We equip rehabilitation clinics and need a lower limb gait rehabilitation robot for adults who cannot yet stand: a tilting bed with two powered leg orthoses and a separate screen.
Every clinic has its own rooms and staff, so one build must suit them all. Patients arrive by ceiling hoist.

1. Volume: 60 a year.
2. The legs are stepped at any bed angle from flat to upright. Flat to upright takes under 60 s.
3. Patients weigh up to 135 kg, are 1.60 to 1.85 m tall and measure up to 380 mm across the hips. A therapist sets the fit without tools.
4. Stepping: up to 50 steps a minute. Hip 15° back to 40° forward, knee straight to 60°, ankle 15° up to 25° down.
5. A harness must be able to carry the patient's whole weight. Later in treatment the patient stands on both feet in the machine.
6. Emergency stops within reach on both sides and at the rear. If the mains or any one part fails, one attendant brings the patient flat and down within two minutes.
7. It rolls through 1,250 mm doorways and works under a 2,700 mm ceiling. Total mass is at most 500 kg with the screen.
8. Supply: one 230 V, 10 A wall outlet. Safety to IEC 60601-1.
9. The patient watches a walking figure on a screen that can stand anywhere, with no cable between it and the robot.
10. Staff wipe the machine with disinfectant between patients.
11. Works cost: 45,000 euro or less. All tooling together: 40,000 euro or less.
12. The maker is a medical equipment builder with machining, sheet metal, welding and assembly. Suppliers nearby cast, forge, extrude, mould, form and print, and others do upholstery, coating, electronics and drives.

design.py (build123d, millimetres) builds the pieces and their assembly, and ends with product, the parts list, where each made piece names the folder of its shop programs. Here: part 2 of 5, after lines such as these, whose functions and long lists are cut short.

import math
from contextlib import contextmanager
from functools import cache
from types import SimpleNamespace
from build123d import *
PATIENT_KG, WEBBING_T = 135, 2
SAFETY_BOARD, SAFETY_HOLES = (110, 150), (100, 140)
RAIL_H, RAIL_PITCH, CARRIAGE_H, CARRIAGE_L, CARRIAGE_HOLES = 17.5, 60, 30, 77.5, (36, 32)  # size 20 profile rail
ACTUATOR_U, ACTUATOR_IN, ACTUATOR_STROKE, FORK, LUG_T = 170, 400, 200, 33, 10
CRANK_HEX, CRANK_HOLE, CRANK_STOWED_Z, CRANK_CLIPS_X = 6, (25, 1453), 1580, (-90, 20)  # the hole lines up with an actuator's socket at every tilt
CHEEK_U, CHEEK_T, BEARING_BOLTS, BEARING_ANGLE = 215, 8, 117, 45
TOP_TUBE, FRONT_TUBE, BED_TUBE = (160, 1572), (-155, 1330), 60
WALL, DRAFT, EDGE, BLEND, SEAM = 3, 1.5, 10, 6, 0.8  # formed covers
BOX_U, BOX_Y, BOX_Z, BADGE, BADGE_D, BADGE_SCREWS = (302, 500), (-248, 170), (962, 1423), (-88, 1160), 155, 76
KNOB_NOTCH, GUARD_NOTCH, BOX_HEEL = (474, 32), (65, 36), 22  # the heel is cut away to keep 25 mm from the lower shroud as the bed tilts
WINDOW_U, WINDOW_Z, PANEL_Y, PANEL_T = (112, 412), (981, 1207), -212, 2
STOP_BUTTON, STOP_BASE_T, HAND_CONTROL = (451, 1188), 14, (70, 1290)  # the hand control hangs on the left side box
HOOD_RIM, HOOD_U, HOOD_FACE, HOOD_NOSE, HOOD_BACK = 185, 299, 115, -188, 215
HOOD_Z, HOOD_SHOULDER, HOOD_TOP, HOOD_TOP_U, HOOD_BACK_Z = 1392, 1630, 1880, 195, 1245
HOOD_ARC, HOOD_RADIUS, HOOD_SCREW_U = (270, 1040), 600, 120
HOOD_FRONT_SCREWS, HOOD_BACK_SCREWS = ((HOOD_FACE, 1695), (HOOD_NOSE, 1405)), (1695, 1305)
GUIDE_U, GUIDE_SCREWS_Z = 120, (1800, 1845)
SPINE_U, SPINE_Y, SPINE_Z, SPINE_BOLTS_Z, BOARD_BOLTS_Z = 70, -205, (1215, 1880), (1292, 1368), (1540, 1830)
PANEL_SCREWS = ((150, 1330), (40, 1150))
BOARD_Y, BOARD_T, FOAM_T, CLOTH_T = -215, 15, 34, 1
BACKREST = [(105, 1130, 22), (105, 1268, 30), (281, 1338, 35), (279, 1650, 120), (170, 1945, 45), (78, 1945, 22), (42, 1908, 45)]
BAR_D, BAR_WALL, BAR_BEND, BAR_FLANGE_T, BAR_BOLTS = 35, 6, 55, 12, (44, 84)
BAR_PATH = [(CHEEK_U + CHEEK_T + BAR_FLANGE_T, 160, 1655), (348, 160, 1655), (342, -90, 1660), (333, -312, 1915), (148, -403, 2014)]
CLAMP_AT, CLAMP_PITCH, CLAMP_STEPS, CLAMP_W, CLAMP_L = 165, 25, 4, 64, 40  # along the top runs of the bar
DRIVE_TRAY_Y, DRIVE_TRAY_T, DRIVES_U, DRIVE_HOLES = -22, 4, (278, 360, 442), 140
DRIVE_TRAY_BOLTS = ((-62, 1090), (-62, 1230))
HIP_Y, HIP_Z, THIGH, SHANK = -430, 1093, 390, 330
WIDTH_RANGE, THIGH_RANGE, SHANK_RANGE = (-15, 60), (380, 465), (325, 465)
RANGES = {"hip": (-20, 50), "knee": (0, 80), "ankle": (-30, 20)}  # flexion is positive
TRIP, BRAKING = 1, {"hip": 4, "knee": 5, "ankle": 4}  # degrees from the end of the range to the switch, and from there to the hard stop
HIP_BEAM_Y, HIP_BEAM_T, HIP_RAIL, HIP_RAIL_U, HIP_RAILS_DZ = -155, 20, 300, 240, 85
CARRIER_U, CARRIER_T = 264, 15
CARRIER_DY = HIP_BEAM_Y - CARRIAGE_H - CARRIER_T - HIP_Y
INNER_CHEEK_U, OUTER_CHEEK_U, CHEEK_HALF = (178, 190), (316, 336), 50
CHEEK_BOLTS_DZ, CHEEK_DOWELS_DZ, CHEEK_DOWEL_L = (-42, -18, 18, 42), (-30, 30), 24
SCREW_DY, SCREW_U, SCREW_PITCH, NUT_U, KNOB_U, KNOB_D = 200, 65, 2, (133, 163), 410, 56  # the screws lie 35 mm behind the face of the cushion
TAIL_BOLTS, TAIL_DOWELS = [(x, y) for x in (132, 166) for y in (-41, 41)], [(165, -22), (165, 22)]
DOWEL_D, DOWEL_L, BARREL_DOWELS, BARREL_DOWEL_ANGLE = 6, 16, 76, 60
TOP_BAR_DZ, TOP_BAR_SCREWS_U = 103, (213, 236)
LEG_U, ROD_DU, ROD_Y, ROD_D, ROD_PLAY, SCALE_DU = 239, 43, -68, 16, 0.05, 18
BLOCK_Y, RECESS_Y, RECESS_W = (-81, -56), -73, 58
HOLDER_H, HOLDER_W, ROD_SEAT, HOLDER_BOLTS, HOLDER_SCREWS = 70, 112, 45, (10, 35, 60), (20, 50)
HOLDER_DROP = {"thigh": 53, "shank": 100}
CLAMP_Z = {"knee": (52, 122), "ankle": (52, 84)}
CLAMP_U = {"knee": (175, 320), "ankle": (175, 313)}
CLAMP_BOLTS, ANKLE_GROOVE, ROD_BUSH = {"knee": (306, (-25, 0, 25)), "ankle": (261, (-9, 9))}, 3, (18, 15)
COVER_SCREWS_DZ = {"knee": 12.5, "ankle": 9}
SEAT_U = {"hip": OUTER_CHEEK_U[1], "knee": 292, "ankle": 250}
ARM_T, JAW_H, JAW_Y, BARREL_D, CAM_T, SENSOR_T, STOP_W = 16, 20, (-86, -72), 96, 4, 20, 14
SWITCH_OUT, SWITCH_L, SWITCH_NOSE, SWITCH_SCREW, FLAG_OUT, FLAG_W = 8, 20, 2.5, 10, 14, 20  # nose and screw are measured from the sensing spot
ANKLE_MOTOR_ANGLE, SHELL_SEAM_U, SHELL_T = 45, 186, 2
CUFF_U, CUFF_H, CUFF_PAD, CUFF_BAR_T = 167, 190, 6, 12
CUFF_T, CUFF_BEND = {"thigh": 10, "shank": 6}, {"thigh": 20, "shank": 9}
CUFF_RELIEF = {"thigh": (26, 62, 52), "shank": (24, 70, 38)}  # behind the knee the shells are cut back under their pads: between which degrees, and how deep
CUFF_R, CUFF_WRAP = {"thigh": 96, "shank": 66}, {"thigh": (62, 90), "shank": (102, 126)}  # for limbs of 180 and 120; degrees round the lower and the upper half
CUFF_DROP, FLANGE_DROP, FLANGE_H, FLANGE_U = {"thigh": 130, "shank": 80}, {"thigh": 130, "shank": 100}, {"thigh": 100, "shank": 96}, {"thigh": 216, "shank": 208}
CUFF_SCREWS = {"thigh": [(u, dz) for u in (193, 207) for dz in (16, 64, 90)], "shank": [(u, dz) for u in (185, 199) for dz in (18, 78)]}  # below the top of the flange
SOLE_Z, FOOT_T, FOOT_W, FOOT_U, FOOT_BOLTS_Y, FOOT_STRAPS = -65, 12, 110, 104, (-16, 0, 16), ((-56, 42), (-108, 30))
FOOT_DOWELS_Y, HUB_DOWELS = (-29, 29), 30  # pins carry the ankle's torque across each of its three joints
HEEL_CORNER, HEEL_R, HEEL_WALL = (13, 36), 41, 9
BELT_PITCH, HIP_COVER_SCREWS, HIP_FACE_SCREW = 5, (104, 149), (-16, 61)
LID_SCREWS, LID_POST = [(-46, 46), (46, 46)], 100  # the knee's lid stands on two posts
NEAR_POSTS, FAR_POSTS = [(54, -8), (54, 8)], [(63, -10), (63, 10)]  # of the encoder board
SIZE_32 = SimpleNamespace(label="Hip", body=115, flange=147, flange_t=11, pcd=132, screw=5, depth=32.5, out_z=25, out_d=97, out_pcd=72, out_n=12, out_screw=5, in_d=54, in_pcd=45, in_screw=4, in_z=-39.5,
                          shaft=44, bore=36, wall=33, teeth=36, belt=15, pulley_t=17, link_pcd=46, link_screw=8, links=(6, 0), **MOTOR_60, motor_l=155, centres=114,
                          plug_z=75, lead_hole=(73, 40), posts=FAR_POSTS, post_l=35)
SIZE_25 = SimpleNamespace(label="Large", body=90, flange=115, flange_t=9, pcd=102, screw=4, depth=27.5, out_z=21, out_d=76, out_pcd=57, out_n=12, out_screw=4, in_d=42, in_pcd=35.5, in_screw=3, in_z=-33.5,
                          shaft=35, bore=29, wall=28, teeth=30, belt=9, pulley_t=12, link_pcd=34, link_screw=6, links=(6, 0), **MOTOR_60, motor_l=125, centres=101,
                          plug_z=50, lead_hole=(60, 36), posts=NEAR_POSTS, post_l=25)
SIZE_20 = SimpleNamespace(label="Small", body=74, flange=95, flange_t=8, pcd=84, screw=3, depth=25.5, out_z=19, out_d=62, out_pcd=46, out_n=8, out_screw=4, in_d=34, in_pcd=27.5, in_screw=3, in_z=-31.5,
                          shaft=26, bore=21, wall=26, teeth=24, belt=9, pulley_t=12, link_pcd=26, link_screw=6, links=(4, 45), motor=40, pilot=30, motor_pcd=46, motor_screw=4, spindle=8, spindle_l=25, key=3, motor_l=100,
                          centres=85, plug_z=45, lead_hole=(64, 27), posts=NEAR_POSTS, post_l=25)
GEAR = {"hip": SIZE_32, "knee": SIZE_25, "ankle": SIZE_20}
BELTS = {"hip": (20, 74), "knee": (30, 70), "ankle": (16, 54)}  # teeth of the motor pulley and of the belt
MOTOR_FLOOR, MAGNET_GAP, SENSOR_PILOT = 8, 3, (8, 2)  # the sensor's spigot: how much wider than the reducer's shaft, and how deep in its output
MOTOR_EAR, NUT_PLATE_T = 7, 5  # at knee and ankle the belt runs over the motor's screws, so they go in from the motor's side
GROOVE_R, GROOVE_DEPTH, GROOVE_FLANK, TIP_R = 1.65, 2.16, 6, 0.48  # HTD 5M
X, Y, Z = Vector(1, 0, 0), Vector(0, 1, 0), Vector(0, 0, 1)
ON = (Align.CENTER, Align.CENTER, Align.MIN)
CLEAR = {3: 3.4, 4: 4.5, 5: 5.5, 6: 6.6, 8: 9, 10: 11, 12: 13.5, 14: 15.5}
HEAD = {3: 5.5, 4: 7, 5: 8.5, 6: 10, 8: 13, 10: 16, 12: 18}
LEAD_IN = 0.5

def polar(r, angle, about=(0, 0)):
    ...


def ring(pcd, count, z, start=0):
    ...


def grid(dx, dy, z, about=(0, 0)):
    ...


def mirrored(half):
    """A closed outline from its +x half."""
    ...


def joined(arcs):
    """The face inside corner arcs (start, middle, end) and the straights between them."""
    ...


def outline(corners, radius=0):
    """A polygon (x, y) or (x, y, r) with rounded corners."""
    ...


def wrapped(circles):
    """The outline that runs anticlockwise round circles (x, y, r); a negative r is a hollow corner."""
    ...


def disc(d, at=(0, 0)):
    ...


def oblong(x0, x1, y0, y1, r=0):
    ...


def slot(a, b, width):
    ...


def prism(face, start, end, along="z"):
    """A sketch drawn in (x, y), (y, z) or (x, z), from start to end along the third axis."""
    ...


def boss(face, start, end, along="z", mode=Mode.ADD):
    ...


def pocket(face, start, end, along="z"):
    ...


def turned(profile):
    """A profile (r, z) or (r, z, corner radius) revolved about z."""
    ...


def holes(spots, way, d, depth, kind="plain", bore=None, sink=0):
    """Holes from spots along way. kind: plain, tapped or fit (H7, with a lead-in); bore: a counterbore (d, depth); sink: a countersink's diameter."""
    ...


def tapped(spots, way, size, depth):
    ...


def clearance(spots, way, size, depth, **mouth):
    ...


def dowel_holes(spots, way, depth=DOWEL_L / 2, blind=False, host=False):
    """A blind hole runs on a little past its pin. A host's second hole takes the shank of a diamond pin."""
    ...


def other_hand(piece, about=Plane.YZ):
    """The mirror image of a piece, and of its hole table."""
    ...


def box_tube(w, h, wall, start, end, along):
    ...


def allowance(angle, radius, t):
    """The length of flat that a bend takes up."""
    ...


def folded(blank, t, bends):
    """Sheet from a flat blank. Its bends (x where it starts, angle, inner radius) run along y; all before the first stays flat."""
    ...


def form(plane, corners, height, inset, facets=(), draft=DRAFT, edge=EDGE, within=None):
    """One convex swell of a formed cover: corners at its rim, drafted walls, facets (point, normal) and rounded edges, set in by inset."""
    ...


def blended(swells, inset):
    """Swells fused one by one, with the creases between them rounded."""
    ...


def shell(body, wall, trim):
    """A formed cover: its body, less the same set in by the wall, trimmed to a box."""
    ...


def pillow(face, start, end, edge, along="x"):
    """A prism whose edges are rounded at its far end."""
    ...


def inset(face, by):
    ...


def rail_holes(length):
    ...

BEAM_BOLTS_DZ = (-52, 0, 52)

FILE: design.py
def make_beam_pad():
    with BuildPart() as pad:
        Box(40, 210, LUG_T, align=ON)
        tapped([(-11, dz, LUG_T) for dz in BEAM_BOLTS_DZ], -Z, 8, LUG_T)
    return pad.part


def make_spine_pad():
    with BuildPart() as pad:
        boss(oblong(-170, 170, -50, 50, 6), 0, LUG_T)
        tapped([(s * SPINE_U, z - FRONT_TUBE[1], LUG_T) for s in (-1, 1) for z in SPINE_BOLTS_Z], -Z, 8, LUG_T)
        tapped([(s * PANEL_SCREWS[0][0], PANEL_SCREWS[0][1] - FRONT_TUBE[1], LUG_T) for s in (-1, 1)], -Z, 4, LUG_T)
    return pad.part


def make_spine():
    with BuildPart() as tube:
        box_tube(40, 20, 2, *SPINE_Z, "z")
        holes([(0, -10, z) for z in SPINE_BOLTS_Z], Y, 15, 2)
        clearance([(0, 10, z) for z in SPINE_BOLTS_Z], -Y, 8, 2)
        holes([(0, 10, z) for z in BOARD_BOLTS_Z], -Y, 12, 2)
        clearance([(0, -10, z) for z in BOARD_BOLTS_Z], Y, 6, 2)
    return tube.part


HIP_BEAM_BOLT_U, NUT_BOLTS_DZ = CHEEK_U + CHEEK_T / 2 - 11, (-27, 27)
WIDTH_STOP = (CARRIER_U + WIDTH_RANGE[1] + CARRIAGE_L / 2 + HEAD[6] / 2, HIP_RAILS_DZ - 16)


def make_hip_beam():
    t = HIP_BEAM_T
    with BuildPart() as beam:
        boss(oblong(-415, 415, -112, 112, 8), 0, t)
        pocket([oblong(s * 245, s * 345, -45, 45, 12) for s in (-1, 1)], 0, t)  # ways for the leg cables
        tapped([(s * HIP_RAIL_U + x, v * HIP_RAILS_DZ, t) for s in (-1, 1) for v in (-1, 1) for x in rail_holes(HIP_RAIL)], -Z, 5, t)
        clearance([(s * HIP_BEAM_BOLT_U, dz, t) for s in (-1, 1) for dz in BEAM_BOLTS_DZ], -Z, 8, t)
        tapped([(s * sum(NUT_U) / 2, dz, t) for s in (-1, 1) for dz in NUT_BOLTS_DZ] + [(s * WIDTH_STOP[0], WIDTH_STOP[1], t) for s in (-1, 1)], -Z, 6, t)
        tapped([(s * PANEL_SCREWS[1][0], PANEL_SCREWS[1][1] - HIP_Z, t) for s in (-1, 1)], -Z, 4, t)
    return beam.part


def make_drive_tray():
    """A channel from the bed's cheek to the side box. Flat: x from the inner flange's edge, y along the bed's height."""
    t, bend, flange = DRIVE_TRAY_T, allowance(90, 4, DRIVE_TRAY_T), 55
    root = CHEEK_U + CHEEK_T + t + 4
    web = BOX_U[1] - WALL - t - 4 - root
    with BuildPart() as tray:
        blank = oblong(0, flange + 2 * bend + web + 112, -100, 100, 6).cut(*(disc(6.6, (flange - (DRIVE_TRAY_Y - t - 4 - y), z - BADGE[1])) for y, z in DRIVE_TRAY_BOLTS))
        folded(blank, t, [(flange, 90, 4), (flange + bend + web, 90, 4)])
        back, top = flange + t + 4, BOX_U[1] - WALL - CHEEK_U - CHEEK_T
        tapped([(back, v * DRIVE_HOLES / 2, u - CHEEK_U - CHEEK_T) for u in DRIVES_U for v in (-1, 1)], -X, 4, t)
        tapped(grid(BADGE_SCREWS, BADGE_SCREWS, top, (back + BADGE[0] - DRIVE_TRAY_Y, 0)), -Z, 4, t)
    return tray.part


# ================================================================ Bed covers
def side_box_body(by):
    corners = [(BOX_Y[0], BOX_Z[0]), (BOX_Y[1] - BOX_HEEL, BOX_Z[0]), (BOX_Y[1], BOX_Z[0] + BOX_HEEL), (BOX_Y[1], BOX_Z[1] - 22), (BOX_Y[1] - 40, BOX_Z[1]), (BOX_Y[0] + 26, BOX_Z[1]), (BOX_Y[0], BOX_Z[1] - 26)]
    return form(Plane.YZ.offset(BOX_U[0]), corners, BOX_U[1] - BOX_U[0], by)


def stop_button_seat(side):
    lean = math.radians(DRAFT)
    return Plane((side * STOP_BUTTON[0], BOX_Y[0] + (STOP_BUTTON[0] - BOX_U[0]) * math.tan(lean), STOP_BUTTON[1]), x_dir=Z, z_dir=(side * math.sin(lean), -math.cos(lean), 0))


def knob_notch(side):
    """Room for the width knob, beside the window."""
    return oblong(side * (WINDOW_U[1] - 20), side * KNOB_NOTCH[0], HIP_Z - KNOB_NOTCH[1], HIP_Z + KNOB_NOTCH[1], 10)


def make_left_side_box():
    with BuildPart() as cover:
        shell(side_box_body, WALL, prism(oblong(-400, 400, 900, 1500), BOX_U[0], 600, "x"))
        pocket(oblong(BOX_Y[0] - 10, BOX_Y[0] + 12, *WINDOW_Z), BOX_U[0], WINDOW_U[1], "x")
        pocket(knob_notch(1), BOX_Y[0] - 10, BOX_Y[0] + 12, "y")
        clearance([(BOX_U[1], y, z) for y, z, _ in grid(BADGE_SCREWS, BADGE_SCREWS, 0, BADGE)], -X, 4, WALL, sink=9)
        holes([stop_button_seat(1).origin], -stop_button_seat(1).z_dir, 22.5, WALL)
    return cover.part


def make_right_side_box():
    return other_hand(make_left_side_box())


def make_screw_disc():
    with BuildPart() as cap:
        Cylinder(BADGE_D / 2, 1, align=ON)
    return cap.part


def make_front_panel():
    """Flat: x runs down the bed, and the last 90 mm fold under it."""
    u, fold = BOX_U[0] - 1, -(BOX_Z[0] + 2 + 2 * PANEL_T)
    tip, r = GUARD_NOTCH
    notch = [(WINDOW_U[0], HIP_Z + r, 4), (tip, HIP_Z + r, r - 1), (tip, HIP_Z - r, r - 1), (WINDOW_U[0], HIP_Z - r, 4)]  # behind the width screw's guard
    half = [(SPINE_U + 26, 1208, 5), (SPINE_U + 26, 1400, 4), (u, 1400, 4), (u, WINDOW_Z[1], 3), (WINDOW_U[0], WINDOW_Z[1], 8), *notch, (WINDOW_U[0], WINDOW_Z[0], 4), (u, WINDOW_Z[0], 2), (u, -fold - 95, 5)]
    with BuildPart() as panel:
        blank = outline([(-c[1], c[0], c[2]) for c in mirrored(half)]).cut(*(disc(5, (-z, s * u)) for s in (-1, 1) for u, z in PANEL_SCREWS))
        folded(blank, PANEL_T, [(fold, 90, PANEL_T)])
    return panel.part


def hood_outline(bottom):
    return mirrored([(HOOD_U, bottom), (HOOD_U, HOOD_SHOULDER), (HOOD_TOP_U, HOOD_TOP)])


def hood_body(by):
    rim, low = Plane.XZ.offset(-HOOD_RIM), HOOD_Z - 40
    arch = prism(Pos(*HOOD_ARC) * Rot(0, 0, -90) * disc(2 * (HOOD_RADIUS - by)), -400, 400, "x")
    return blended([form(rim, hood_outline(low - 5), HOOD_RIM - HOOD_FACE, by, edge=12), form(rim, mirrored([(HOOD_U - 2, low), (HOOD_U - 2, 1700)]), HOOD_RIM - HOOD_NOSE, by, edge=12, within=arch)], by)


BAR_NOTCH = (BAR_PATH[0][2] - 22, BAR_PATH[0][2] + 22, BAR_PATH[0][1] - 22)


def make_upper_shroud():
    with BuildPart() as cover:
        shell(hood_body, WALL, prism(oblong(-400, 400, -300, HOOD_RIM), HOOD_Z, 2000))
        pocket([oblong(s * 262, s * 320, *BAR_NOTCH[:2]) for s in (-1, 1)], BAR_NOTCH[2], HOOD_RIM, "y")
        holes([(s * HOOD_SCREW_U, y, z) for s in (-1, 1) for y, z in HOOD_FRONT_SCREWS], Y, 6.5, WALL)
        clearance([(s * GUIDE_U, HOOD_FACE, z) for s in (-1, 1) for z in GUIDE_SCREWS_Z], Y, 4, WALL)
    return cover.part


def hood_back_body(by):
    return form(Plane((0, HOOD_RIM, 0), x_dir=-X, z_dir=Y), hood_outline(HOOD_BACK_Z), HOOD_BACK - HOOD_RIM, by, draft=3, edge=12)


def make_upper_back_cover():
    with BuildPart() as cover:
        shell(hood_back_body, WALL, prism(oblong(-400, 400, HOOD_RIM + SEAM, 300), 1000, 2000))
        holes([(s * HOOD_SCREW_U, HOOD_BACK, z) for s in (-1, 1) for z in HOOD_BACK_SCREWS], -Y, 6.5, WALL)
        holes([(s * ACTUATOR_U, HOOD_BACK, CRANK_HOLE[1]) for s in (-1, 1)], -Y, CRANK_HOLE[0], WALL)
    return cover.part


def make_strap_hook():
    low, high = GUIDE_SCREWS_Z
    with BuildPart() as hook:
        boss(outline([(0, high + 18), (-14, high + 18, 4), (-14, low + 10, 8), (-44, low + 2, 8), (-50, low + 24, 4), (-62, low + 22, 4), (-60, low - 22, 18), (0, low - 36)]), -14, 14, "x")
        holes([(0, 0, z) for z in GUIDE_SCREWS_Z], -Y, 3.1, 11)
    return hook.part


def make_bar_collar():
    with BuildPart() as collar:  # open to the rear, so that it slides over the bar with the shroud
        boss(disc(66).cut(slot((0, 0), (60, 0), BAR_D + 6), oblong(24, 60, -40, 40)), 0, 5)
    return collar.part


def make_bar_buffer():
    with BuildPart() as block:
        boss(oblong(-13, 13, -20, 20, 3), 0, 20)
    return block.part


# ================================================================ Backrest
def backrest_outline(by=0):
    return inset(outline(mirrored(BACKREST)), by)


def board_bolts(z):
    return [(s * SPINE_U, v, z) for s in (-1, 1) for v in BOARD_BOLTS_Z]


def make_backrest_board():
    with BuildPart() as board:
        boss(backrest_outline(CLOTH_T), 0, BOARD_T)
        holes(board_bolts(BOARD_T), -Z, 7.7, BOARD_T, bore=(20, 1.3))  # for M6 tee nuts
    return board.part


def make_backrest_foam():
    with BuildPart() as foam:
        add(pillow(backrest_outline(CLOTH_T), BOARD_T, BOARD_T + FOAM_T, 12, "z"))
    return foam.part


def backrest_body(by):
    return pillow(backrest_outline(by), -5, BOARD_T + FOAM_T + CLOTH_T - by, 12 + CLOTH_T - by, "z")


def make_backrest_cover():
    with BuildPart() as cloth:  # its hem is stapled behind the board
        shell(backrest_body, CLOTH_T, prism(oblong(-400, 400, 1000, 2100), 0, 100))
    return cloth.part


# ================================================================ Harness bar
def bar_points():
    return [Vector(p) for p in mirrored(BAR_PATH)]


def clamp_seat(side, index=0):
    """Where a clamp stands on the bar: x along the tube, z up."""
    a, b = (Vector(side * x, y, z) for x, y, z in BAR_PATH[-2:])
    along = (b - a).normalized()
    return Plane(a + along * (CLAMP_AT - index * CLAMP_PITCH), x_dir=along * -side, z_dir=Z - along * along.Z)


def make_harness_bar():
    with BuildPart() as bar:
        with BuildLine() as path:
            FilletPolyline(*bar_points(), radius=BAR_BEND)
        with BuildSketch(Plane(BAR_PATH[0], z_dir=X)):
            Circle(BAR_D / 2)
            Circle(BAR_D / 2 - BAR_WALL, mode=Mode.SUBTRACT)
        sweep(path=path.wire())
        for seat in (clamp_seat(s, k) for s in (-1, 1) for k in range(CLAMP_STEPS)):  # seats for the knobs' studs
            holes([seat.origin + seat.z_dir * BAR_D / 2], -seat.z_dir, 5, BAR_WALL + 0.5, sink=STUD_SEAT)
    return bar.part


def make_bar_flange():
    with BuildPart() as flange:
        boss(oblong(-36, 36, -56, 56, 10), 0, BAR_FLANGE_T)
        pocket(disc(12), 0, BAR_FLANGE_T)  # vents the tube
        tapped(grid(*BAR_BOLTS, BAR_FLANGE_T), -Z, 10, BAR_FLANGE_T)
    return flange.part


CLAMP_BORE, CLAMP_BOLT_DY, CLAMP_TOP, CLAMP_EYE, STUD_SEAT = BAR_D + 0.4, 26, 30, -46, 11  # the halves close on each other, and the knob alone holds them on the bar
SLING_W, SLING_DROP, SLING_LAP, SLEEVE_D, FORK_W = 25, 64, 44, 12, (27, 43)


def make_clamp_cap():
    with BuildPart() as cap:
        boss(outline(mirrored([(CLAMP_W / 2, 0), (CLAMP_W / 2, 16, 2), (16, 16, 5.5), (13, CLAMP_TOP, 4)])), -CLAMP_L / 2, CLAMP_L / 2, "x")
        pocket(disc(CLAMP_BORE), -CLAMP_L / 2, CLAMP_L / 2, "x")
        clearance([(0, s * CLAMP_BOLT_DY, 16) for s in (-1, 1)], -Z, 6, 16)
        tapped([(0, 0, CLAMP_TOP)], -Z, 8, CLAMP_TOP - 17)
    return cap.part


def make_clamp_saddle():
    inside, outside, bottom = FORK_W[0] / 2, FORK_W[1] / 2, CLAMP_EYE - 13
    with BuildPart() as saddle:
        boss(outline(mirrored([(inside, -30, 5.5), (inside, bottom, 1), (outside, bottom, 3), (outside, -26, 5.5), (CLAMP_W / 2, -18, 3), (CLAMP_W / 2, 0)])), -CLAMP_L / 2, CLAMP_L / 2, "x")
        pocket(disc(CLAMP_BORE), -CLAMP_L / 2, CLAMP_L / 2, "x")
        tapped([(0, s * CLAMP_BOLT_DY, 0) for s in (-1, 1)], -Z, 6, 12)
        clearance([(0, -outside, CLAMP_EYE)], Y, 8, 2 * outside)
    return saddle.part


def make_harness_strap():
    """A sling of 12 kN polyester webbing: down round the buckle's bar, up round the sleeve, and down again over its own start, to which it is box-stitched."""
    t, top, low = WEBBING_T, SLEEVE_D / 2, (SLEEVE_D - WEBBING_T) / 2
    second = SLING_LAP + allowance(180, low, t) + SLING_DROP
    with BuildPart() as strap:
        folded(oblong(0, second + allowance(180, top, t) + SLING_DROP + 30, -SLING_W / 2, SLING_W / 2, 2), t, [(SLING_LAP, 180, low), (second, 180, top)])
    return strap.part


# ================================================================ Drive modules
def pulley_radius(teeth):
    return teeth * BELT_PITCH / math.tau - 0.57  # HTD 5M


def belt_centres(joint):
    """The distance between the pulleys at which the stock belt is taut."""
    r1, r2, centres = GEAR[joint].teeth * BELT_PITCH / math.tau, BELTS[joint][0] * BELT_PITCH / math.tau, 100
    for _ in range(8):
        lean = math.asin((r1 - r2) / centres)
        centres = (BELTS[joint][1] * BELT_PITCH - r1 * (math.pi + 2 * lean) - r2 * (math.pi - 2 * lean)) / (2 * math.cos(lean))
    return centres


def link_z(gear):
    """Where a link bolts to the torque sensor."""
    return gear.out_z + CAM_T + SENSOR_T


def link_bolts(gear, z, turn=0):
    count, start = gear.links
    return ring(gear.link_pcd, count, z, start + turn)


def drive_seats(gear, motor_room):
    """What every drive housing has: the reducer's seat, slots to tension the belt, and the encoder's posts."""
    c = gear.centres
    pocket(motor_room, MOTOR_FLOOR - gear.wall, 0)
    pocket([slot((c - 2.5, 0), (c + 2.5, 0), gear.pilot + 0.2)] + [slot((x + c - 2.5, y), (x + c + 2.5, y), CLEAR[gear.motor_screw]) for x, y, _ in ring(gear.motor_pcd, 4, 0, 45)], -gear.wall, 0)
    holes([(0, 0, 0)], -Z, gear.body, gear.wall, "fit")
    tapped(ring(gear.pcd, 12, 0), -Z, gear.screw, 3 * gear.screw)
    tapped([(x, y, -gear.wall) for x, y in gear.posts], Z, 3, 7)
    holes([(gear.lead_hole[0], s * gear.lead_hole[1], -gear.wall) for s in (-1, 1)], Z, 7, gear.wall)


def make_hip_housing():
    gear, half = SIZE_32, CHEEK_HALF
    with BuildPart() as housing:
        boss(wrapped([(0, 0, 73), (96, -half - 40, -40), (171, 6 - half, 6), (171, half - 6, 6), (96, half + 40, -40)]), -gear.wall, 0)
        drive_seats(gear, oblong(gear.centres - 34, gear.centres + 34, -32, 32, 5))
        tapped([(x, y, 0) for x, y in TAIL_BOLTS], -Z, 8, gear.wall)
        dowel_holes([(x, y, 0) for x, y in TAIL_DOWELS], -Z, blind=True)
        for s in (-1, 1):
            tapped([(x, s * half, -gear.wall / 2) for x in HIP_COVER_SCREWS], Y * -s, 4, 11)
            tapped([(HIP_FACE_SCREW[0], s * HIP_FACE_SCREW[1], -gear.wall)], Z, 4, 8)
    return housing.part


def make_knee_housing():
    gear, half, middle = SIZE_25, -BLOCK_Y[1], sum(CLAMP_Z["knee"]) / 2
    with BuildPart() as housing:
        boss(wrapped([(0, 0, half), (118, 4 - half, 4), (128, -30, 6), (128, 30, 6), (118, half - 4, 4)]), -gear.wall, 0)
        drive_seats(gear, oblong(gear.centres - 34, 150, -32, 32, 5))
        for s in (-1, 1):
            tapped([(middle + dz, s * half, -gear.wall / 2) for dz in CLAMP_BOLTS["knee"][1]], Y * -s, 6, 14)
        tapped([(z, y, 0) for y, z in LID_SCREWS], -Z, 4, 8)
    return housing.part

def make_left_ankle_housing():
    gear, middle, foot = SIZE_20, sum(CLAMP_Z["ankle"]) / 2, BLOCK_Y[1] - ANKLE_GROOVE
    spot = lambda y, z: polar(math.hypot(y, z), ANKLE_MOTOR_ANGLE - math.degrees(math.atan2(z, y)))  # from the shank's y and z
    with BuildPart() as housing:
        boss(wrapped([(0, 0, 47), (*spot(foot + 4, 50), 4), (*spot(foot + 4, 82), 4), (gear.centres, 0, 31)]), -gear.wall, 0)
        drive_seats(gear, oblong(gear.centres - 24, 140, -80, 80))
        way = Vector(*spot(1, 0))
        tapped([(*spot(foot, middle + dz), SEAT_U["ankle"] - CLAMP_BOLTS["ankle"][0]) for dz in CLAMP_BOLTS["ankle"][1]], way, 6, 15)
    return housing.part


def make_right_ankle_housing():
    return other_hand(make_left_ankle_housing(), Plane.XZ)


def nut_plate(gear):
    """Slides with the motor as its belt is tensioned."""
    half = gear.motor / 2
    with BuildPart() as plate:
        boss(oblong(-half, half, -half, half, gear.motor_screw).cut(disc(gear.pilot)), 0, NUT_PLATE_T)
        tapped(ring(gear.motor_pcd, 4, NUT_PLATE_T, 45), -Z, gear.motor_screw, NUT_PLATE_T)
    return plate.part


def make_large_nut_plate():
    return nut_plate(SIZE_25)


def make_small_nut_plate():
    return nut_plate(SIZE_20)


def switch_spot(joint):
    """Where a limit switch senses, beside the stop's rib: the cam's edge passes it the braking angle before it meets the rib."""
    x, angle = GEAR[joint].body / 2 + SWITCH_OUT, math.radians(BRAKING[joint])
    return x, round(STOP_W / 2 / math.cos(angle) + x * math.tan(angle), 1)


def stop_block(joint):
    gear, (x, y) = GEAR[joint], switch_spot(joint)
    inner, base = gear.body / 2 + 0.5, gear.out_z - 6
    with BuildPart() as block:
        boss(outline([(0, 0), polar(110, -38), (115, 0), polar(110, 38)]) & disc(2 * inner + 42).cut(disc(2 * inner)), gear.flange_t, gear.out_z + CAM_T)
        pocket([oblong(0, 100, s * STOP_W / 2, s * 60) for s in (-1, 1)], base, gear.out_z + CAM_T)
        clearance([(gear.pcd / 2, 0, gear.out_z + CAM_T)], -Z, gear.screw, gear.out_z + CAM_T - gear.flange_t, bore=(2 * gear.screw, gear.out_z + CAM_T - base))
        clearance([(*polar(gear.pcd / 2, s * 30), base) for s in (-1, 1)], -Z, gear.screw, base - gear.flange_t)
        tapped([(x, s * (y + SWITCH_SCREW), base) for s in (-1, 1)], -Z, 3, base - gear.flange_t)
    return block.part


def make_hip_stop_block():
    return stop_block("hip")


def make_large_stop_block():
    return stop_block("knee")


def make_small_stop_block():
    return stop_block("ankle")


def pilot_d(gear):
    return gear.shaft + SENSOR_PILOT[0]


def stop_cam(joint):
    """Each finger covers a limit switch, and its edge then meets the stop block. Flexion turns it anticlockwise."""
    gear, (back, forth), overrun = GEAR[joint], RANGES[joint], TRIP + BRAKING[joint]
    with BuildPart() as cam:
        boss(disc(gear.out_d), -CAM_T / 2, CAM_T / 2)
        for s, angle in ((1, overrun - back), (-1, -forth - overrun)):
            finger = oblong(12, gear.body, s * STOP_W / 2, s * (STOP_W / 2 + FLAG_W)) & disc(gear.body + 2 * FLAG_OUT)
            boss(Rot(0, 0, angle) * finger, -CAM_T / 2, CAM_T / 2)
        pocket([disc(pilot_d(gear) + 0.4), *(disc(CLEAR[gear.out_screw], p[:2]) for p in ring(gear.out_pcd, gear.out_n, 0))], -CAM_T / 2, CAM_T / 2)
    return cam.part


def make_hip_cam():
    return stop_cam("hip")


def make_knee_cam():
    return stop_cam("knee")


def make_ankle_cam():
    return stop_cam("ankle")


def toothed(teeth):
    """The outline of an HTD 5M pulley: round grooves with flared flanks and rounded tips."""
    r, lean = pulley_radius(teeth), math.radians(GROOVE_FLANK)
    along, across, root = Vector(math.cos(lean), math.sin(lean)), Vector(-math.sin(lean), math.cos(lean)), Vector(r - GROOVE_DEPTH + GROOVE_R, 0)
    start = root + across * (GROOVE_R + TIP_R)
    tip = start + along * (math.sqrt(start.dot(along) ** 2 - start.dot(start) + (r - TIP_R) ** 2) - start.dot(along))
    flank = (tip - across * TIP_R, tip + (tip.normalized() - across).normalized() * TIP_R, tip.normalized() * r)
    flip, turn = lambda v: Vector(v.X, -v.Y), lambda v, k: v.rotate(Axis.Z, 360 * k / teeth)
    bottom = root + across * GROOVE_R
    arcs = [tuple(map(flip, flank[::-1])), (flip(bottom), root - X * GROOVE_R, bottom), flank, (flank[2], turn(X * r, 0.5), turn(flip(flank[2]), 1))]
    return joined([tuple(turn(v, k) for v in arc) for k in range(teeth) for arc in arcs])


def reducer_pulley(gear):
    spigot, t = gear.bore / 2 - 0.02, gear.pulley_t
    with BuildPart() as pulley:  # z = 0 seats on the reducer's input shaft
        turned([(0, 3), (spigot - LEAD_IN, 3), (spigot, 3 - LEAD_IN), (spigot, 0), (0, 0)])
        boss(toothed(gear.teeth), -t, 0)
        holes([(0, 0, 3)], -Z, 13, t + 3)
        clearance(ring(gear.in_pcd, 6, -t, 180 / gear.teeth), Z, gear.in_screw, t)
    return pulley.part


def make_hip_pulley():
    return reducer_pulley(SIZE_32)


def make_large_pulley():
    return reducer_pulley(SIZE_25)


def make_small_pulley():
    return reducer_pulley(SIZE_20)


def magnet_z(gear):
    return -gear.wall - gear.post_l + MAGNET_GAP


def encoder_shaft(gear):
    end = magnet_z(gear) - link_z(gear)
    with BuildPart() as shaft:  # M6 into the link, with thread lock, and a cup for the magnet
        turned([(0, 9), (2.4, 9), (3, 8.4), (3, 2), (2.3, 2), (2.3, 0), (5, 0), (5, end + 0.5), (4.5, end), (3.05, end), (3.05, end + 3), (0, end + 3)])
    return shaft.part


def make_hip_encoder_shaft():
    return encoder_shaft(SIZE_32)


def make_long_encoder_shaft():
    return encoder_shaft(SIZE_25)


def make_short_encoder_shaft():
    return encoder_shaft(SIZE_20)


ENCODER_BOARD, ENCODER_SOCKET_X = (-10, 68, -14, 14), 63


def make_encoder_board():
    with BuildPart() as board:
        boss(oblong(*ENCODER_BOARD, 2), 0, 1.6)
        pocket([disc(3.2, p) for p in NEAR_POSTS + FAR_POSTS], 0, 1.6)
    return board.part


def make_safety_board():
    with BuildPart() as board:
        boss(oblong(-SAFETY_BOARD[0] / 2, SAFETY_BOARD[0] / 2, -SAFETY_BOARD[1] / 2, SAFETY_BOARD[1] / 2, 2), 0, 1.6)
        pocket([disc(3.2, p[:2]) for p in grid(*SAFETY_HOLES, 0)], 0, 1.6)
    return board.part


# ================================================================ Hip carriers
def carriage_bolts(z):
    return [p for v in (-1, 1) for p in grid(*CARRIAGE_HOLES, z, (0, v * HIP_RAILS_DZ))]


LEG_CABLES, GRIP_DZ = [(8, 302), (8, 286), (6, 254)], -28  # diameter and u of each where it passes the carrier, under the width screw


def cable_window():
    return oblong(-20, 47, -42, 42, 10)


def make_cable_grip():
    """A slit rubber plug that takes the pull of the leg's cables."""
    with BuildPart() as grip:
        boss(cable_window(), 0, 10)
        for d, u in LEG_CABLES:
            pocket([disc(d, (u - CARRIER_U, GRIP_DZ)), oblong(u - CARRIER_U - 1, u - CARRIER_U + 1, -50, GRIP_DZ)], 0, 10)
    return grip.part


def cheek_spots(span, heights, z):
    """Places on the carrier under a cheek's edge."""
    return [(sum(span) / 2 - CARRIER_U, dz, z) for dz in heights]


def make_hip_carrier():
    inner, outer, half = INNER_CHEEK_U[0] - CARRIER_U, OUTER_CHEEK_U[1] - CARRIER_U, CHEEK_HALF + 4
    with BuildPart() as plate:
        boss(outline([(inner, -half), (-30, -109), (30, -109), (outer, -half), (outer, half), (30, 109), (-30, 109), (inner, half)], 6), 0, CARRIER_T)
        pocket(cable_window(), 0, CARRIER_T)
        clearance(carriage_bolts(CARRIER_T), -Z, 5, CARRIER_T)
        for span, size in ((INNER_CHEEK_U, 6), (OUTER_CHEEK_U, 8)):
            clearance(cheek_spots(span, CHEEK_BOLTS_DZ, CARRIER_T), -Z, size, CARRIER_T)
            dowel_holes(cheek_spots(span, CHEEK_DOWELS_DZ, 0), Z, CARRIER_T)
    return plate.part


def cheek_edge(t, size):
    """The screws and dowels in the edge that stands on the carrier."""
    tapped([(CARRIER_DY, dz, t / 2) for dz in CHEEK_BOLTS_DZ], -X, size, 17)
    dowel_holes([(CARRIER_DY, dz, t / 2) for dz in CHEEK_DOWELS_DZ], -X, CHEEK_DOWEL_L / 2, blind=True)


def make_outer_cheek():
    t, half = OUTER_CHEEK_U[1] - OUTER_CHEEK_U[0], CHEEK_HALF
    with BuildPart() as cheek:  # forked round the motor
        boss(outline([(122, -half, 4), (CARRIER_DY, -half), (CARRIER_DY, half), (122, half, 4), (122, 32, 2), (151, 32, 9), (151, -32, 9), (122, -32, 2)]), 0, t)
        clearance([(x, y, t) for x, y in TAIL_BOLTS], -Z, 8, t)
        dowel_holes([(x, y, t) for x, y in TAIL_DOWELS], -Z, t)
        holes([(SCREW_DY, 0, t)], -Z, 14, t, "fit")
        cheek_edge(t, 8)
    return cheek.part


BRACKET_BOLTS = ((6, 78), (6, 102))


def make_inner_cheek():
    t = INNER_CHEEK_U[1] - INNER_CHEEK_U[0]
    with BuildPart() as cheek:
        boss(wrapped([(0, 0, 50), (95, -18, 40), (CARRIER_DY, -CHEEK_HALF, 0), (CARRIER_DY, CHEEK_HALF, 0), (150, CHEEK_HALF + 20, -20), (112, 96, 16), (-4, 104, 8), (-42, 66, -28)]), 0, t)
        pocket(disc(20, (SCREW_DY, 0)), 0, t)
        holes([(0, 0, t)], -Z, 31.98, t, "fit")  # N7 seat of the 6002 bearing
        clearance([(*p, t) for p in BRACKET_BOLTS], -Z, 6, t)
        cheek_edge(t, 6)
    return cheek.part


def make_hip_cap():
    with BuildPart() as cap:
        turned([(0, 3), (24, 3), (26, 5), (30, 5), (33, 0), (15.9, 0), (15.9, -2.5), (13.5, -2.5), (13.5, 0), (0, 0)])
    return cap.part


def make_bar_bracket():
    with BuildPart() as block:
        boss(oblong(INNER_CHEEK_U[1], 250, -23, 23), -8, 8)
        tapped([(INNER_CHEEK_U[1], z - 90, 0) for _, z in BRACKET_BOLTS], X, 6, 13)
        tapped([(u, s * (TOP_BAR_DZ - 90), 8) for u in TOP_BAR_SCREWS_U for s in (-1, 1)], -Z, 5, 16)
    return block.part


def make_hip_top_bar():
    with BuildPart() as bar:
        boss(outline([(200, -14, 2), (350, -14, 14), (350, 78, 3), (338, 78, 3), (338, -2, 5), (200, -2)]), -11, 11)
        clearance([(u, -14, 0) for u in TOP_BAR_SCREWS_U], Y, 5, 12, bore=(10, 4))
    return bar.part


GUARD_SEAT = (24, 8)


def make_nut_block():
    t, root = NUT_U[1] - NUT_U[0], HIP_BEAM_Y - HIP_Y - SCREW_DY
    with BuildPart() as block:
        boss(outline([(-17, -16, 10), (root - 12, -16, 5), (root - 12, -36, 2), (root, -36), (root, 36), (root - 12, 36, 2), (root - 12, 16, 5), (-17, 16, 10)]), 0, t)
        holes([(0, 0, t)], -Z, GUARD_SEAT[0], GUARD_SEAT[1], "fit")
        tapped([(0, 0, t - GUARD_SEAT[1])], -Z, 16, t - GUARD_SEAT[1])
        clearance([(root, dz, t / 2) for dz in NUT_BOLTS_DZ], -X, 6, 12)
    return block.part


SCREW_THREAD_U, SCREW_SHOULDER_U = 190, OUTER_CHEEK_U[0] - 1.1


def make_width_screw():
    end = KNOB_U - 20
    with BuildPart() as screw:  # M16 at its inner end
        turned([(0, SCREW_U), (6.5, SCREW_U), (8, SCREW_U + 1.5), (8, SCREW_THREAD_U), (6.5, SCREW_THREAD_U), (6.5, SCREW_THREAD_U + 6), (8, SCREW_THREAD_U + 6), (8, SCREW_SHOULDER_U),
                (5.98, SCREW_SHOULDER_U), (5.98, end - 0.5), (5.48, end), (0, end)])
    return screw.part


def make_screw_guard():
    length = NUT_U[0] - SCREW_U - WIDTH_RANGE[0] + 5
    with BuildPart() as guard:  # its spigot is glued into the nut block
        turned([(0, length), (11, length), (14, length - 3), (14, 0), (GUARD_SEAT[0] / 2 - 0.03, 0), (GUARD_SEAT[0] / 2 - 0.03, 0.5 - GUARD_SEAT[1]), (9.5, 0.5 - GUARD_SEAT[1]), (9.5, length - 3), (0, length - 3)])
    return guard.part


KNOB_HUB_U, KNOB_SET_U = OUTER_CHEEK_U[1] + 1.1, 360


def make_width_knob():
    r = KNOB_D / 2
    with BuildPart() as knob:
        turned([(6, KNOB_HUB_U), (12, KNOB_HUB_U), (12, KNOB_U - 26), (r - 3, KNOB_U - 26), (r, KNOB_U - 23), (r, KNOB_U - 3), (r - 3, KNOB_U), (6, KNOB_U)])
        pocket([disc(12, p[:2]) for p in ring(KNOB_D + 6, 8, 0)], KNOB_U - 26, KNOB_U)
        tapped([(12, 0, KNOB_SET_U)], -X, 5, 7)
    return knob.part


# ================================================================ Links
def barrel_length(outer):
    return SEAT_U["hip"] - link_z(SIZE_32) - LEG_U - ARM_T / 2 if outer else LEG_U - ARM_T / 2 - INNER_CHEEK_U[1] - 2


def make_outer_barrel():
    length, r, gear = barrel_length(True), BARREL_D / 2, SIZE_32
    with BuildPart() as barrel:  # z = 0 seats on the torque sensor
        turned([(0, 0), (30, 0), (30, 1), (r - 1, 1), (r, 2), (r, length - 1), (r - 1, length), (0, length)])
        clearance(ring(gear.link_pcd, 6, 0), Z, gear.link_screw, length)
        holes(ring(72, 6, length, 30), -Z, 16, length - 14)
        tapped([(0, 0, 0)], Z, 6, 11)
        dowel_holes(ring(gear.link_pcd, 2, 0, 90), Z, DOWEL_L / 2 + 1, blind=True)
        dowel_holes(ring(BARREL_DOWELS, 2, length, BARREL_DOWEL_ANGLE), -Z, DOWEL_L / 2 + 1, blind=True)
    return barrel.part


BARREL_GRIP = 21


def make_inner_barrel():
    length, r = barrel_length(False), BARREL_D / 2
    with BuildPart() as barrel:  # k5 journal for a 6002 bearing
        turned([(0, 0), (r - 1, 0), (r, 1), (r, length - 3), (r - 3, length), (9.5, length), (9.5, length + 2), (7.505, length + 2), (7.505, length + 10.5), (7, length + 11), (0, length + 11)])
        clearance(ring(SIZE_32.link_pcd, 6, length), -Z, SIZE_32.link_screw, length, bore=(14, length - BARREL_GRIP))
        dowel_holes(ring(BARREL_DOWELS, 2, 0, -BARREL_DOWEL_ANGLE), Z, DOWEL_L / 2 + 1, blind=True)
    return barrel.part


def arm(link, hub, gear):
    """The plate from a joint's output to the rod holder; drawn in the link's (y, z)."""
    top, front = -HOLDER_DROP[link], BLOCK_Y[1]
    boss(wrapped([(0, 0, hub), (front, top + 2, 0), (front, top - HOLDER_H, 0), (front + 16, top - HOLDER_H + 10, 10)]), -ARM_T / 2, ARM_T / 2)
    clearance(ring(gear.link_pcd, 6, ARM_T / 2, 90), -Z, gear.link_screw, ARM_T)
    tapped([(front, top - dz, 0) for dz in HOLDER_BOLTS], X, 6, 15)


def make_thigh_arm():
    with BuildPart() as plate:
        arm("thigh", BARREL_D / 2, SIZE_32)
        for s in (-1, 1):  # a pair for each barrel
            dowel_holes(ring(BARREL_DOWELS, 2, s * ARM_T / 2, s * (90 - BARREL_DOWEL_ANGLE)), Z * -s, blind=True, host=True)
    return plate.part


def make_shank_arm():
    with BuildPart() as plate:
        arm("shank", 30, SIZE_25)
        dowel_holes(ring(SIZE_25.link_pcd, 2, ARM_T / 2), -Z, ARM_T)
        tapped([(0, 0, ARM_T / 2)], -Z, 6, ARM_T)
    return plate.part


def make_rod_holder():
    front, back = BLOCK_Y
    with BuildPart() as holder:
        boss(outline(mirrored([(HOLDER_W / 2, back, 2), (HOLDER_W / 2, front, 4), (RECESS_W / 2, front), (RECESS_W / 2, RECESS_Y)])), -HOLDER_H, 0)
        holes([(s * ROD_DU, ROD_Y, -HOLDER_H) for s in (-1, 1)], Z, ROD_D, ROD_SEAT, "fit")
        clearance([(s * ROD_DU, ROD_Y, 0) for s in (-1, 1)], -Z, 8, HOLDER_H - ROD_SEAT)
        clearance([(0, RECESS_Y, -dz) for dz in HOLDER_BOLTS], Y, 6, back - RECESS_Y)
        clearance([(s * SCALE_DU, RECESS_Y, -dz) for s in (-1, 1) for dz in HOLDER_SCREWS], Y, 5, back - RECESS_Y)
    return holder.part


LINKS = {"thigh": ("knee", THIGH, THIGH_RANGE), "shank": ("ankle", SHANK, SHANK_RANGE)}


def rod_span(link):
    """Where a link's rods start and end below its joint: their washers meet the clamp block at full length.
    One stage gives the shank its whole range, so at a short setting both its rods show under the ankle"""
    joint, _, (_, longest) = LINKS[link]
    return HOLDER_DROP[link] + HOLDER_H - ROD_SEAT, longest - CLAMP_Z[joint][0]


def rod(link):
    length, r = rod_span(link)[1] - rod_span(link)[0], (ROD_D - ROD_PLAY) / 2
    with BuildPart() as bar:
        turned([(0, 0), (r - 0.8, 0), (r, 0.8), (r, length - 0.8), (r - 0.8, length), (0, length)])
        tapped([(0, 0, length)], -Z, 8, 17)
        tapped([(0, 0, 0)], Z, 6, 13)
    return bar.part


def make_thigh_rod():
    return rod("thigh")


def make_shank_rod():
    return rod("shank")


SCALE_T, TICK_PITCH = 2, 10
READ_HEAD, TAPE_T = (12, 4), 1.5  # a magnetic tape behind each scale tells the controller the link's length


def scale_ticks(link):
    joint, _, (shortest, longest) = LINKS[link]
    return [CLAMP_Z[joint][1] + 8 - length for length in range(shortest, longest + 1, TICK_PITCH)]


def length_scale(link):
    """Read at the top of the next joint's cover. Its two lugs meet the clamp block at the shortest length."""
    joint, length, (shortest, _) = LINKS[link]
    stop, top = CLAMP_Z[joint][1] - shortest, -HOLDER_DROP[link]
    with BuildPart() as strip:
        boss(outline(mirrored([(9, -length - 66, 2), (9, stop), (14, stop), (14, stop + 6), (9, stop + 9), (9, top - 8, 2)])), 0, SCALE_T)
        pocket([disc(CLEAR[5], (0, top - dz)) for dz in HOLDER_SCREWS], 0, SCALE_T)
        pocket([oblong(-5, 5, z - 0.075, z + 0.075) for z in scale_ticks(link)], SCALE_T - 0.3, SCALE_T)
    return strip.part


def make_thigh_scale():
    return length_scale("thigh")


def make_shank_scale():
    return length_scale("shank")


def clamp_block(joint):
    """Both rods slide in it, at the knee in bushes; a groove bares them to the jaw. z = 0 is its middle."""
    (u0, u1), (front, back), half = CLAMP_U[joint], BLOCK_Y, (CLAMP_Z[joint][1] - CLAMP_Z[joint][0]) / 2
    (bolt_u, bolts), floor, scale, (head_w, head_t) = CLAMP_BOLTS[joint], JAW_Y[1] + 1, LEG_U - SCALE_DU, READ_HEAD
    with BuildPart() as block:
        boss(oblong(u0, u1, front, back), -half, half)
        pocket([oblong(LEG_U - RECESS_W / 2, LEG_U + RECESS_W / 2, -half, half), oblong(u0, u1, -JAW_H / 2 - 0.2, JAW_H / 2 + 0.2)], front, floor, "y")
        pocket(oblong(scale - head_w / 2 - 0.1, scale + head_w / 2 + 0.1, -half, half), floor, floor + head_t, "y")  # for the length sensor and its lead
        tapped([(scale, floor + head_t, 0)], Y, 3, back - floor - head_t)
        if joint == "ankle":  # the housing stands in a groove, whose walls take the foot's twist
            pocket(oblong(SEAT_U[joint] - 0.03, SEAT_U[joint] + GEAR[joint].wall + 0.03, -half, half), back - ANKLE_GROOVE, back, "y")
        holes([(LEG_U + s * ROD_DU, ROD_Y, half) for s in (-1, 1)], -Z, ROD_BUSH[0] if joint == "knee" else ROD_D, 2 * half, "fit")
        tapped([(LEG_U, floor, 0)], Y, 6, back - floor)
        clearance([(bolt_u, front, dz) for dz in bolts], Y, 6, back - front - ANKLE_GROOVE * (joint == "ankle"), bore=(11, 15))
        for u, way in [(u1, -X)] + [(u0, X)] * (joint == "ankle"):
            tapped([(u, back - 8, s * COVER_SCREWS_DZ[joint]) for s in (-1, 1)], way, 4, 7)
    return block.part


def make_knee_clamp_block():
    return clamp_block("knee")


def make_ankle_clamp_block():
    return clamp_block("ankle")


def make_clamp_jaw():
    """Two 90 degree vees wedge on the rods: 100 N on the lever holds 1 kN along them. The scale passes under its middle."""
    (back, face), apex = JAW_Y, ROD_Y - (ROD_D - ROD_PLAY) / math.sqrt(2)
    vee = face - apex
    with BuildPart() as jaw:
        boss(outline(mirrored([(ROD_DU - vee - 6, face - 4, 5), (ROD_DU - vee - 1, face), (ROD_DU - vee, face), (ROD_DU, apex, 5), (ROD_DU + vee, face), (ROD_DU + 12, face), (ROD_DU + 12, back, 3)])), -JAW_H / 2, JAW_H / 2)
        clearance([(0, back, 0)], Y, 6, face - 4 - back)
    return jaw.part


def cuff_screws(link, y):
    return [(u, y, -FLANGE_DROP[link] - dz) for u, dz in CUFF_SCREWS[link]]


def cuff_bar(link):
    """Forked round the link's arm, behind the rod holder. Its screws are of class 12.9: the hip's peak torque puts 9 kN on one of them."""
    top, crotch, flange = -HOLDER_DROP[link] - HOLDER_SCREWS[0] + 10, -HOLDER_DROP[link] - HOLDER_H - 2, -FLANGE_DROP[link]
    edge, gap, side, bottom = CUFF_U + 9, ARM_T / 2 + 1, SCALE_DU + 10, flange - FLANGE_H[link]
    inner = [(LEG_U - side, top), (LEG_U - side, flange + 26), (edge, flange)] if link == "thigh" else [(LEG_U - side, top), (LEG_U - side - 10, flange), (edge, flange)]
    with BuildPart() as bar:
        boss(outline([*inner, (edge, bottom), (LEG_U - gap, bottom), (LEG_U + side, crotch - 12), (LEG_U + side, top), (LEG_U + gap, top), (LEG_U + gap, crotch - 3), (LEG_U - gap, crotch - 3), (LEG_U - gap, top)], 3),
             -CUFF_BAR_T / 2, CUFF_BAR_T / 2)
        tapped([(LEG_U + s * SCALE_DU, -HOLDER_DROP[link] - dz, CUFF_BAR_T / 2) for s in (-1, 1) for dz in HOLDER_SCREWS], -Z, 5, CUFF_BAR_T)
        tapped([(u, z, CUFF_BAR_T / 2) for u, _, z in cuff_screws(link, 0)], -Z, 6, CUFF_BAR_T)
    return bar.part


def make_thigh_cuff_bar():
    return cuff_bar("thigh")


def make_shank_cuff_bar():
    return cuff_bar("shank")


CUFF_STEP, CUFF_FLANGE_Y, CUFF_FRONT, CUFF_STRAP, CUFF_STRAP_DROP = 95, BLOCK_Y[1] + CUFF_BAR_T, -25, (50, 3), 134


def cuff_outline(link, roll, radius, t):
    """Flat: x runs round the limb, and y down it. The upper half reaches further round."""
    short, long = (roll + allowance(a, radius, t) for a in CUFF_WRAP[link])
    return [(long, 0), (long, CUFF_STEP), (short, CUFF_STEP), (short, CUFF_H)]


def cuff_blank(side, corners):
    return outline([(c[0], side * c[1], *c[2:]) for c in corners])


def cuff_shell(link, side):
    """The hip's peak torque, 1520 N on the thigh's shell, gives 115 MPa in its fold and 150 between its screws. At the knee's hard stop the two shells stay 49 apart."""
    t, bend, (first, last, depth) = CUFF_T[link], CUFF_BEND[link], CUFF_RELIEF[link]
    fold, top = FLANGE_U[link] - CUFF_U - bend, FLANGE_DROP[link] - CUFF_DROP[link]  # x = 0 is the flange's edge
    folded_at = fold + allowance(90, bend, t)
    roll = folded_at - CUFF_FLANGE_Y - t - bend
    first, last = (roll + allowance(a, CUFF_R[link], t) for a in (first, last))
    upper, *step, lower = cuff_outline(link, roll, CUFF_R[link], t)
    bottom = top + FLANGE_H[link]
    if link == "thigh":
        corners = [upper, *step, (last, CUFF_H - depth), (first, CUFF_H), (roll - 2, CUFF_H), (folded_at + 9, bottom, 8), (0, bottom, 4), (0, 0, 4)]
    else:
        front = roll + CUFF_FRONT
        corners = [(first, 0), (last, depth), (upper[0], depth), *step, lower, (front, CUFF_H, 8), (front, bottom), (0, bottom, 4), (0, top, 4), (front, top), (front, 0)]
    with BuildPart() as cuff:
        folded(cuff_blank(side, corners), t, [(fold, 90, bend), (roll, -CUFF_WRAP[link][1], CUFF_R[link])])
        clearance([(FLANGE_U[link] - u, side * (top + dz), t) for u, dz in CUFF_SCREWS[link]], -Z, 6, t)
    return cuff.part


def make_left_cuff_shell():
    return cuff_shell("shank", -1)


def make_right_cuff_shell():
    return cuff_shell("shank", 1)


def make_left_thigh_shell():
    return cuff_shell("thigh", -1)


def make_right_thigh_shell():
    return cuff_shell("thigh", 1)


def cuff_pad(link, side):
    radius = CUFF_R[link] - CUFF_PAD
    with BuildPart() as pad:
        folded(cuff_blank(side, [(CUFF_FRONT, 0), *cuff_outline(link, 0, radius, CUFF_PAD), (CUFF_FRONT, CUFF_H, 8)]), CUFF_PAD, [(0, -CUFF_WRAP[link][1], radius)])
    return pad.part


def make_left_cuff_pad():
    return cuff_pad("shank", -1)


def make_right_cuff_pad():
    return cuff_pad("shank", 1)


def make_left_thigh_pad():
    return cuff_pad("thigh", -1)


def make_right_thigh_pad():
    return cuff_pad("thigh", 1)


# ================================================================ Feet
FOOT_BRACKET_T, FOOT_STRAP_BEND = 10, 20
ANKLE_HUB_L = SEAT_U["ankle"] - link_z(SIZE_20) - FOOT_U - FOOT_W / 2 - FOOT_BRACKET_T


def make_ankle_hub():
    with BuildPart() as hub:
        turned([(0, 0), (20.5, 0), (21, 0.5), (21, ANKLE_HUB_L - 0.5), (20.5, ANKLE_HUB_L), (0, ANKLE_HUB_L)])
        clearance(link_bolts(SIZE_20, 0), Z, SIZE_20.link_screw, ANKLE_HUB_L)
        tapped([(0, 0, 0)], Z, 6, 11)
        dowel_holes(ring(SIZE_20.link_pcd, 2, 0, 90), Z, DOWEL_L / 2 + 1, blind=True)
        dowel_holes(ring(HUB_DOWELS, 2, ANKLE_HUB_L), -Z, blind=True)
    return hub.part


def make_foot_bracket():
    low = SOLE_Z - FOOT_T
    with BuildPart() as bracket:
        boss(wrapped([(0, 0, 23), (-33, low + 4, 4), (33, low + 4, 4)]), 0, FOOT_BRACKET_T)
        clearance(link_bolts(SIZE_20, FOOT_BRACKET_T), -Z, SIZE_20.link_screw, FOOT_BRACKET_T, sink=13.5)
        clearance([(y, SOLE_Z - FOOT_T / 2, FOOT_BRACKET_T) for y in FOOT_BOLTS_Y], -Z, 6, FOOT_BRACKET_T)
        dowel_holes(ring(HUB_DOWELS, 2, FOOT_BRACKET_T, 90), -Z, FOOT_BRACKET_T)
        dowel_holes([(y, SOLE_Z - FOOT_T / 2, 0) for y in FOOT_DOWELS_Y], Z, FOOT_BRACKET_T)
    return bracket.part


def heel_screws(z):
    x, y = polar(HEEL_R - HEEL_WALL / 2, 45, HEEL_CORNER)
    return [(-x, y, z), (x, y, z)]


def make_foot_plate():
    with BuildPart() as plate:
        boss(outline(mirrored([(FOOT_W / 2, -168, 42), (FOOT_W / 2, 78, 42)])), -FOOT_T, 0)
        for s in (-1, 1):
            tapped([(s * FOOT_W / 2, y, -FOOT_T / 2) for y, _ in FOOT_STRAPS], X * -s, 5, 13)
            tapped([(s * FOOT_W / 2, y, -FOOT_T / 2) for y in FOOT_BOLTS_Y], X * -s, 6, 17)
            dowel_holes([(s * FOOT_W / 2, y, -FOOT_T / 2) for y in FOOT_DOWELS_Y], X * -s, blind=True)
        clearance(heel_screws(-FOOT_T), Z, 4, FOOT_T)
    return plate.part


def make_heel_cup():
    (x, y), r = HEEL_CORNER, HEEL_R - HEEL_WALL
    with BuildPart() as cup:
        add(pillow(oblong(-x - HEEL_R, x + HEEL_R, -40, y + HEEL_R, HEEL_R), 0, 42, 2, "z"))
        pocket(oblong(-x - r, x + r, -80, y + r, r), 0, 42)
        pocket(outline([(30, 0), (30, 16), (58, 43), (-60, 43), (-60, 0)]), -60, 60, "x")
        holes(heel_screws(0), Z, 3.1, 11.5)
    return cup.part


def foot_strap(height, over):
    """Half of a hook-and-loop strap, drawn pulled down with no foot in it; x = 0 is its screw. The tongue has the hooks, and the strap closes over it.
    With 50 mm of overlap they span 280 mm at the instep and 255 at the toes."""
    t, r = WEBBING_T, FOOT_STRAP_BEND
    leg, far = height + FOOT_T / 2 - r + t * over, r + (t if over else -t)
    second = leg + allowance(90, r, t) + FOOT_W - 2 * r
    with BuildPart() as strap:
        folded(oblong(-8, second + allowance(90, far, t) + 6, -19, 19, 3).cut(disc(CLEAR[5])), t, [(leg, 90, r), (second, 90, far)])
    return strap.part


def make_instep_strap():
    return foot_strap(FOOT_STRAPS[0][1], True)


def make_instep_tongue():
    return foot_strap(FOOT_STRAPS[0][1], False)


def make_toe_strap():
    return foot_strap(FOOT_STRAPS[1][1], True)


def make_toe_tongue():
    return foot_strap(FOOT_STRAPS[1][1], False)


# ================================================================ Joint covers, drawn for the left leg in (u, y, z)
HIP_COVER_U, HIP_COVER_HALF = (298, 379, 413), CHEEK_HALF + 6  # inner end, outer end of the drum, and of the cap over the belt


def hip_cover_body(by):
    (inner, outer, cap), half = HIP_COVER_U, HIP_COVER_HALF
    drum = outline([(-34, -77), (36, -77), (90, -half), (181, -half), (181, half), (90, half), (36, 77), (-34, 77), (-77, 34), (-77, -34)], 9)
    body = prism(inset(drum, by), inner + by, outer - by, "x")
    body = body.chamfer(6 - 0.6 * by, None, body.faces().sort_by(Axis.X)[-1].edges())
    rib = pillow(inset(outline([(-82, -17, 8), (-50, -33, 8), (-50, 33, 8), (-82, 17, 8)]), by), inner + 10 + by, outer - 8 - by, 6 - by)
    neck = prism(disc(BARREL_D + 10 - 2 * by), inner - 12, inner + 5, "x")
    return body.fuse(rib, neck, pillow(inset(outline([(-42, -36, 24), (141, -36, 14), (141, 36, 14), (-42, 36, 24)]), by), outer - 12, cap - by, 7 - by))


def make_upper_hip_cover():
    """The upper half on the left hip, and the lower half on the right."""
    u, half, face = SEAT_U["hip"] + SIZE_32.wall / 2, HIP_COVER_HALF, SEAT_U["hip"] + SIZE_32.wall
    with BuildPart() as cover:
        add(hip_cover_body(0))
        add(hip_cover_body(SHELL_T), mode=Mode.SUBTRACT)
        boss([disc(14, (u, y)) for y in HIP_COVER_SCREWS], CHEEK_HALF, half - 1)
        boss(disc(10, HIP_FACE_SCREW), face, HIP_COVER_U[1] - 1, "x")
        pocket(oblong(250, 450, -100, 200), -100, 0.1)
        pocket(oblong(78, 165, -47, 47, 8), 290, 304, "x")  # for the motor and its socket
        pocket(oblong(290, OUTER_CHEEK_U[1] + 2, -CHEEK_HALF - 1, CHEEK_HALF + 1, 2), 160, 185, "y")
        clearance([(u, y, half) for y in HIP_COVER_SCREWS], -Z, 4, half - CHEEK_HALF)
        clearance([(HIP_COVER_U[1], *HIP_FACE_SCREW)], -X, 4, HIP_COVER_U[1] - face)
    return cover.part


def make_lower_hip_cover():
    return other_hand(make_upper_hip_cover(), Plane.XY)


COVER_PROFILE = {"knee": [(-89, 128, 6), (-89, 12, 30), (-58, -64, 22), (63, -64, 52), (63, 140, 20), (-38, 140, 12), (-56, 128, 12)],
                 "ankle": [(-89, 90, 6), (-89, 22, 25), (-58, -54, 26), (36, -54, 46), (97, 40, 30), (97, 97, 14), (-20, 97, 40), (-56, 90, 40)]}
CABLE_HOLE = {"knee": (26, (260, 43)), "ankle": (14, (223, 42))}
ROD_WAY, RIM_BEVEL = 23, 0.4  # the way for a rod's end washer, and the bevel that stays inside its rim


def cover_screws(joint, u):
    return [(u, BLOCK_Y[1] - 8, sum(CLAMP_Z[joint]) / 2 + s * COVER_SCREWS_DZ[joint]) for s in (-1, 1)]

def rod_ways(joint, ways):
    """Openings along the rods through the slanting wall under the clamp. Their front rims are cut square to that wall, which leaves no feather edge."""
    (top_y, top_z, _), (low_y, low_z, _) = COVER_PROFILE[joint][1:3]
    out = Vector(0, low_z - top_z, top_y - low_y).normalized()
    wall = Plane(Vector(0, top_y, top_z) - out * SHELL_T, x_dir=X, z_dir=out) * oblong(0, 400, -200, 200)
    pocket(ways, -80, 30)
    extrude([(prism(inset(way, RIM_BEVEL), -80, 30) & wall).face() for way in ways], amount=2 * SHELL_T, dir=out, mode=Mode.SUBTRACT)


def joint_shell(joint):
    """The cup that slides over a knee or ankle from outside, with ways for rods, scale, lever and cables.
    Those on top open to the seam, so it comes off a built leg once the link is drawn long and the lever is out."""
    profile, outer = outline(COVER_PROFILE[joint]), CLAMP_U[joint][1] + SHELL_T
    for by, mode in ((0, Mode.ADD), (SHELL_T, Mode.SUBTRACT)):
        body = pillow(inset(profile, by), SHELL_SEAM_U + 0.2 - by, outer - by, 5 - by)
        if joint == "knee":
            body = body.fuse(pillow(inset(oblong(-40, 56, -56, 138, 24), by), 300, 354 - by, 13 - by))
        add(body, mode=mode)
    d, (u, y) = CABLE_HOLE[joint]
    pocket([slot((170, ROD_Y), (LEG_U + ROD_DU, ROD_Y), 19), disc(d, (u, y)), oblong(170, u, y - 4.5, y + 4.5)], 70, 150)
    rod_ways(joint, [disc(ROD_WAY, (LEG_U + ROD_DU, ROD_Y)), oblong(170, LEG_U - SCALE_DU + 11, ROD_Y - ROD_WAY / 2, ROD_Y + ROD_WAY / 2, 3)])
    pocket(disc(17, (LEG_U, sum(CLAMP_Z[joint]) / 2)), -95, -80, "y")
    clearance(cover_screws(joint, outer), -X, 4, SHELL_T)
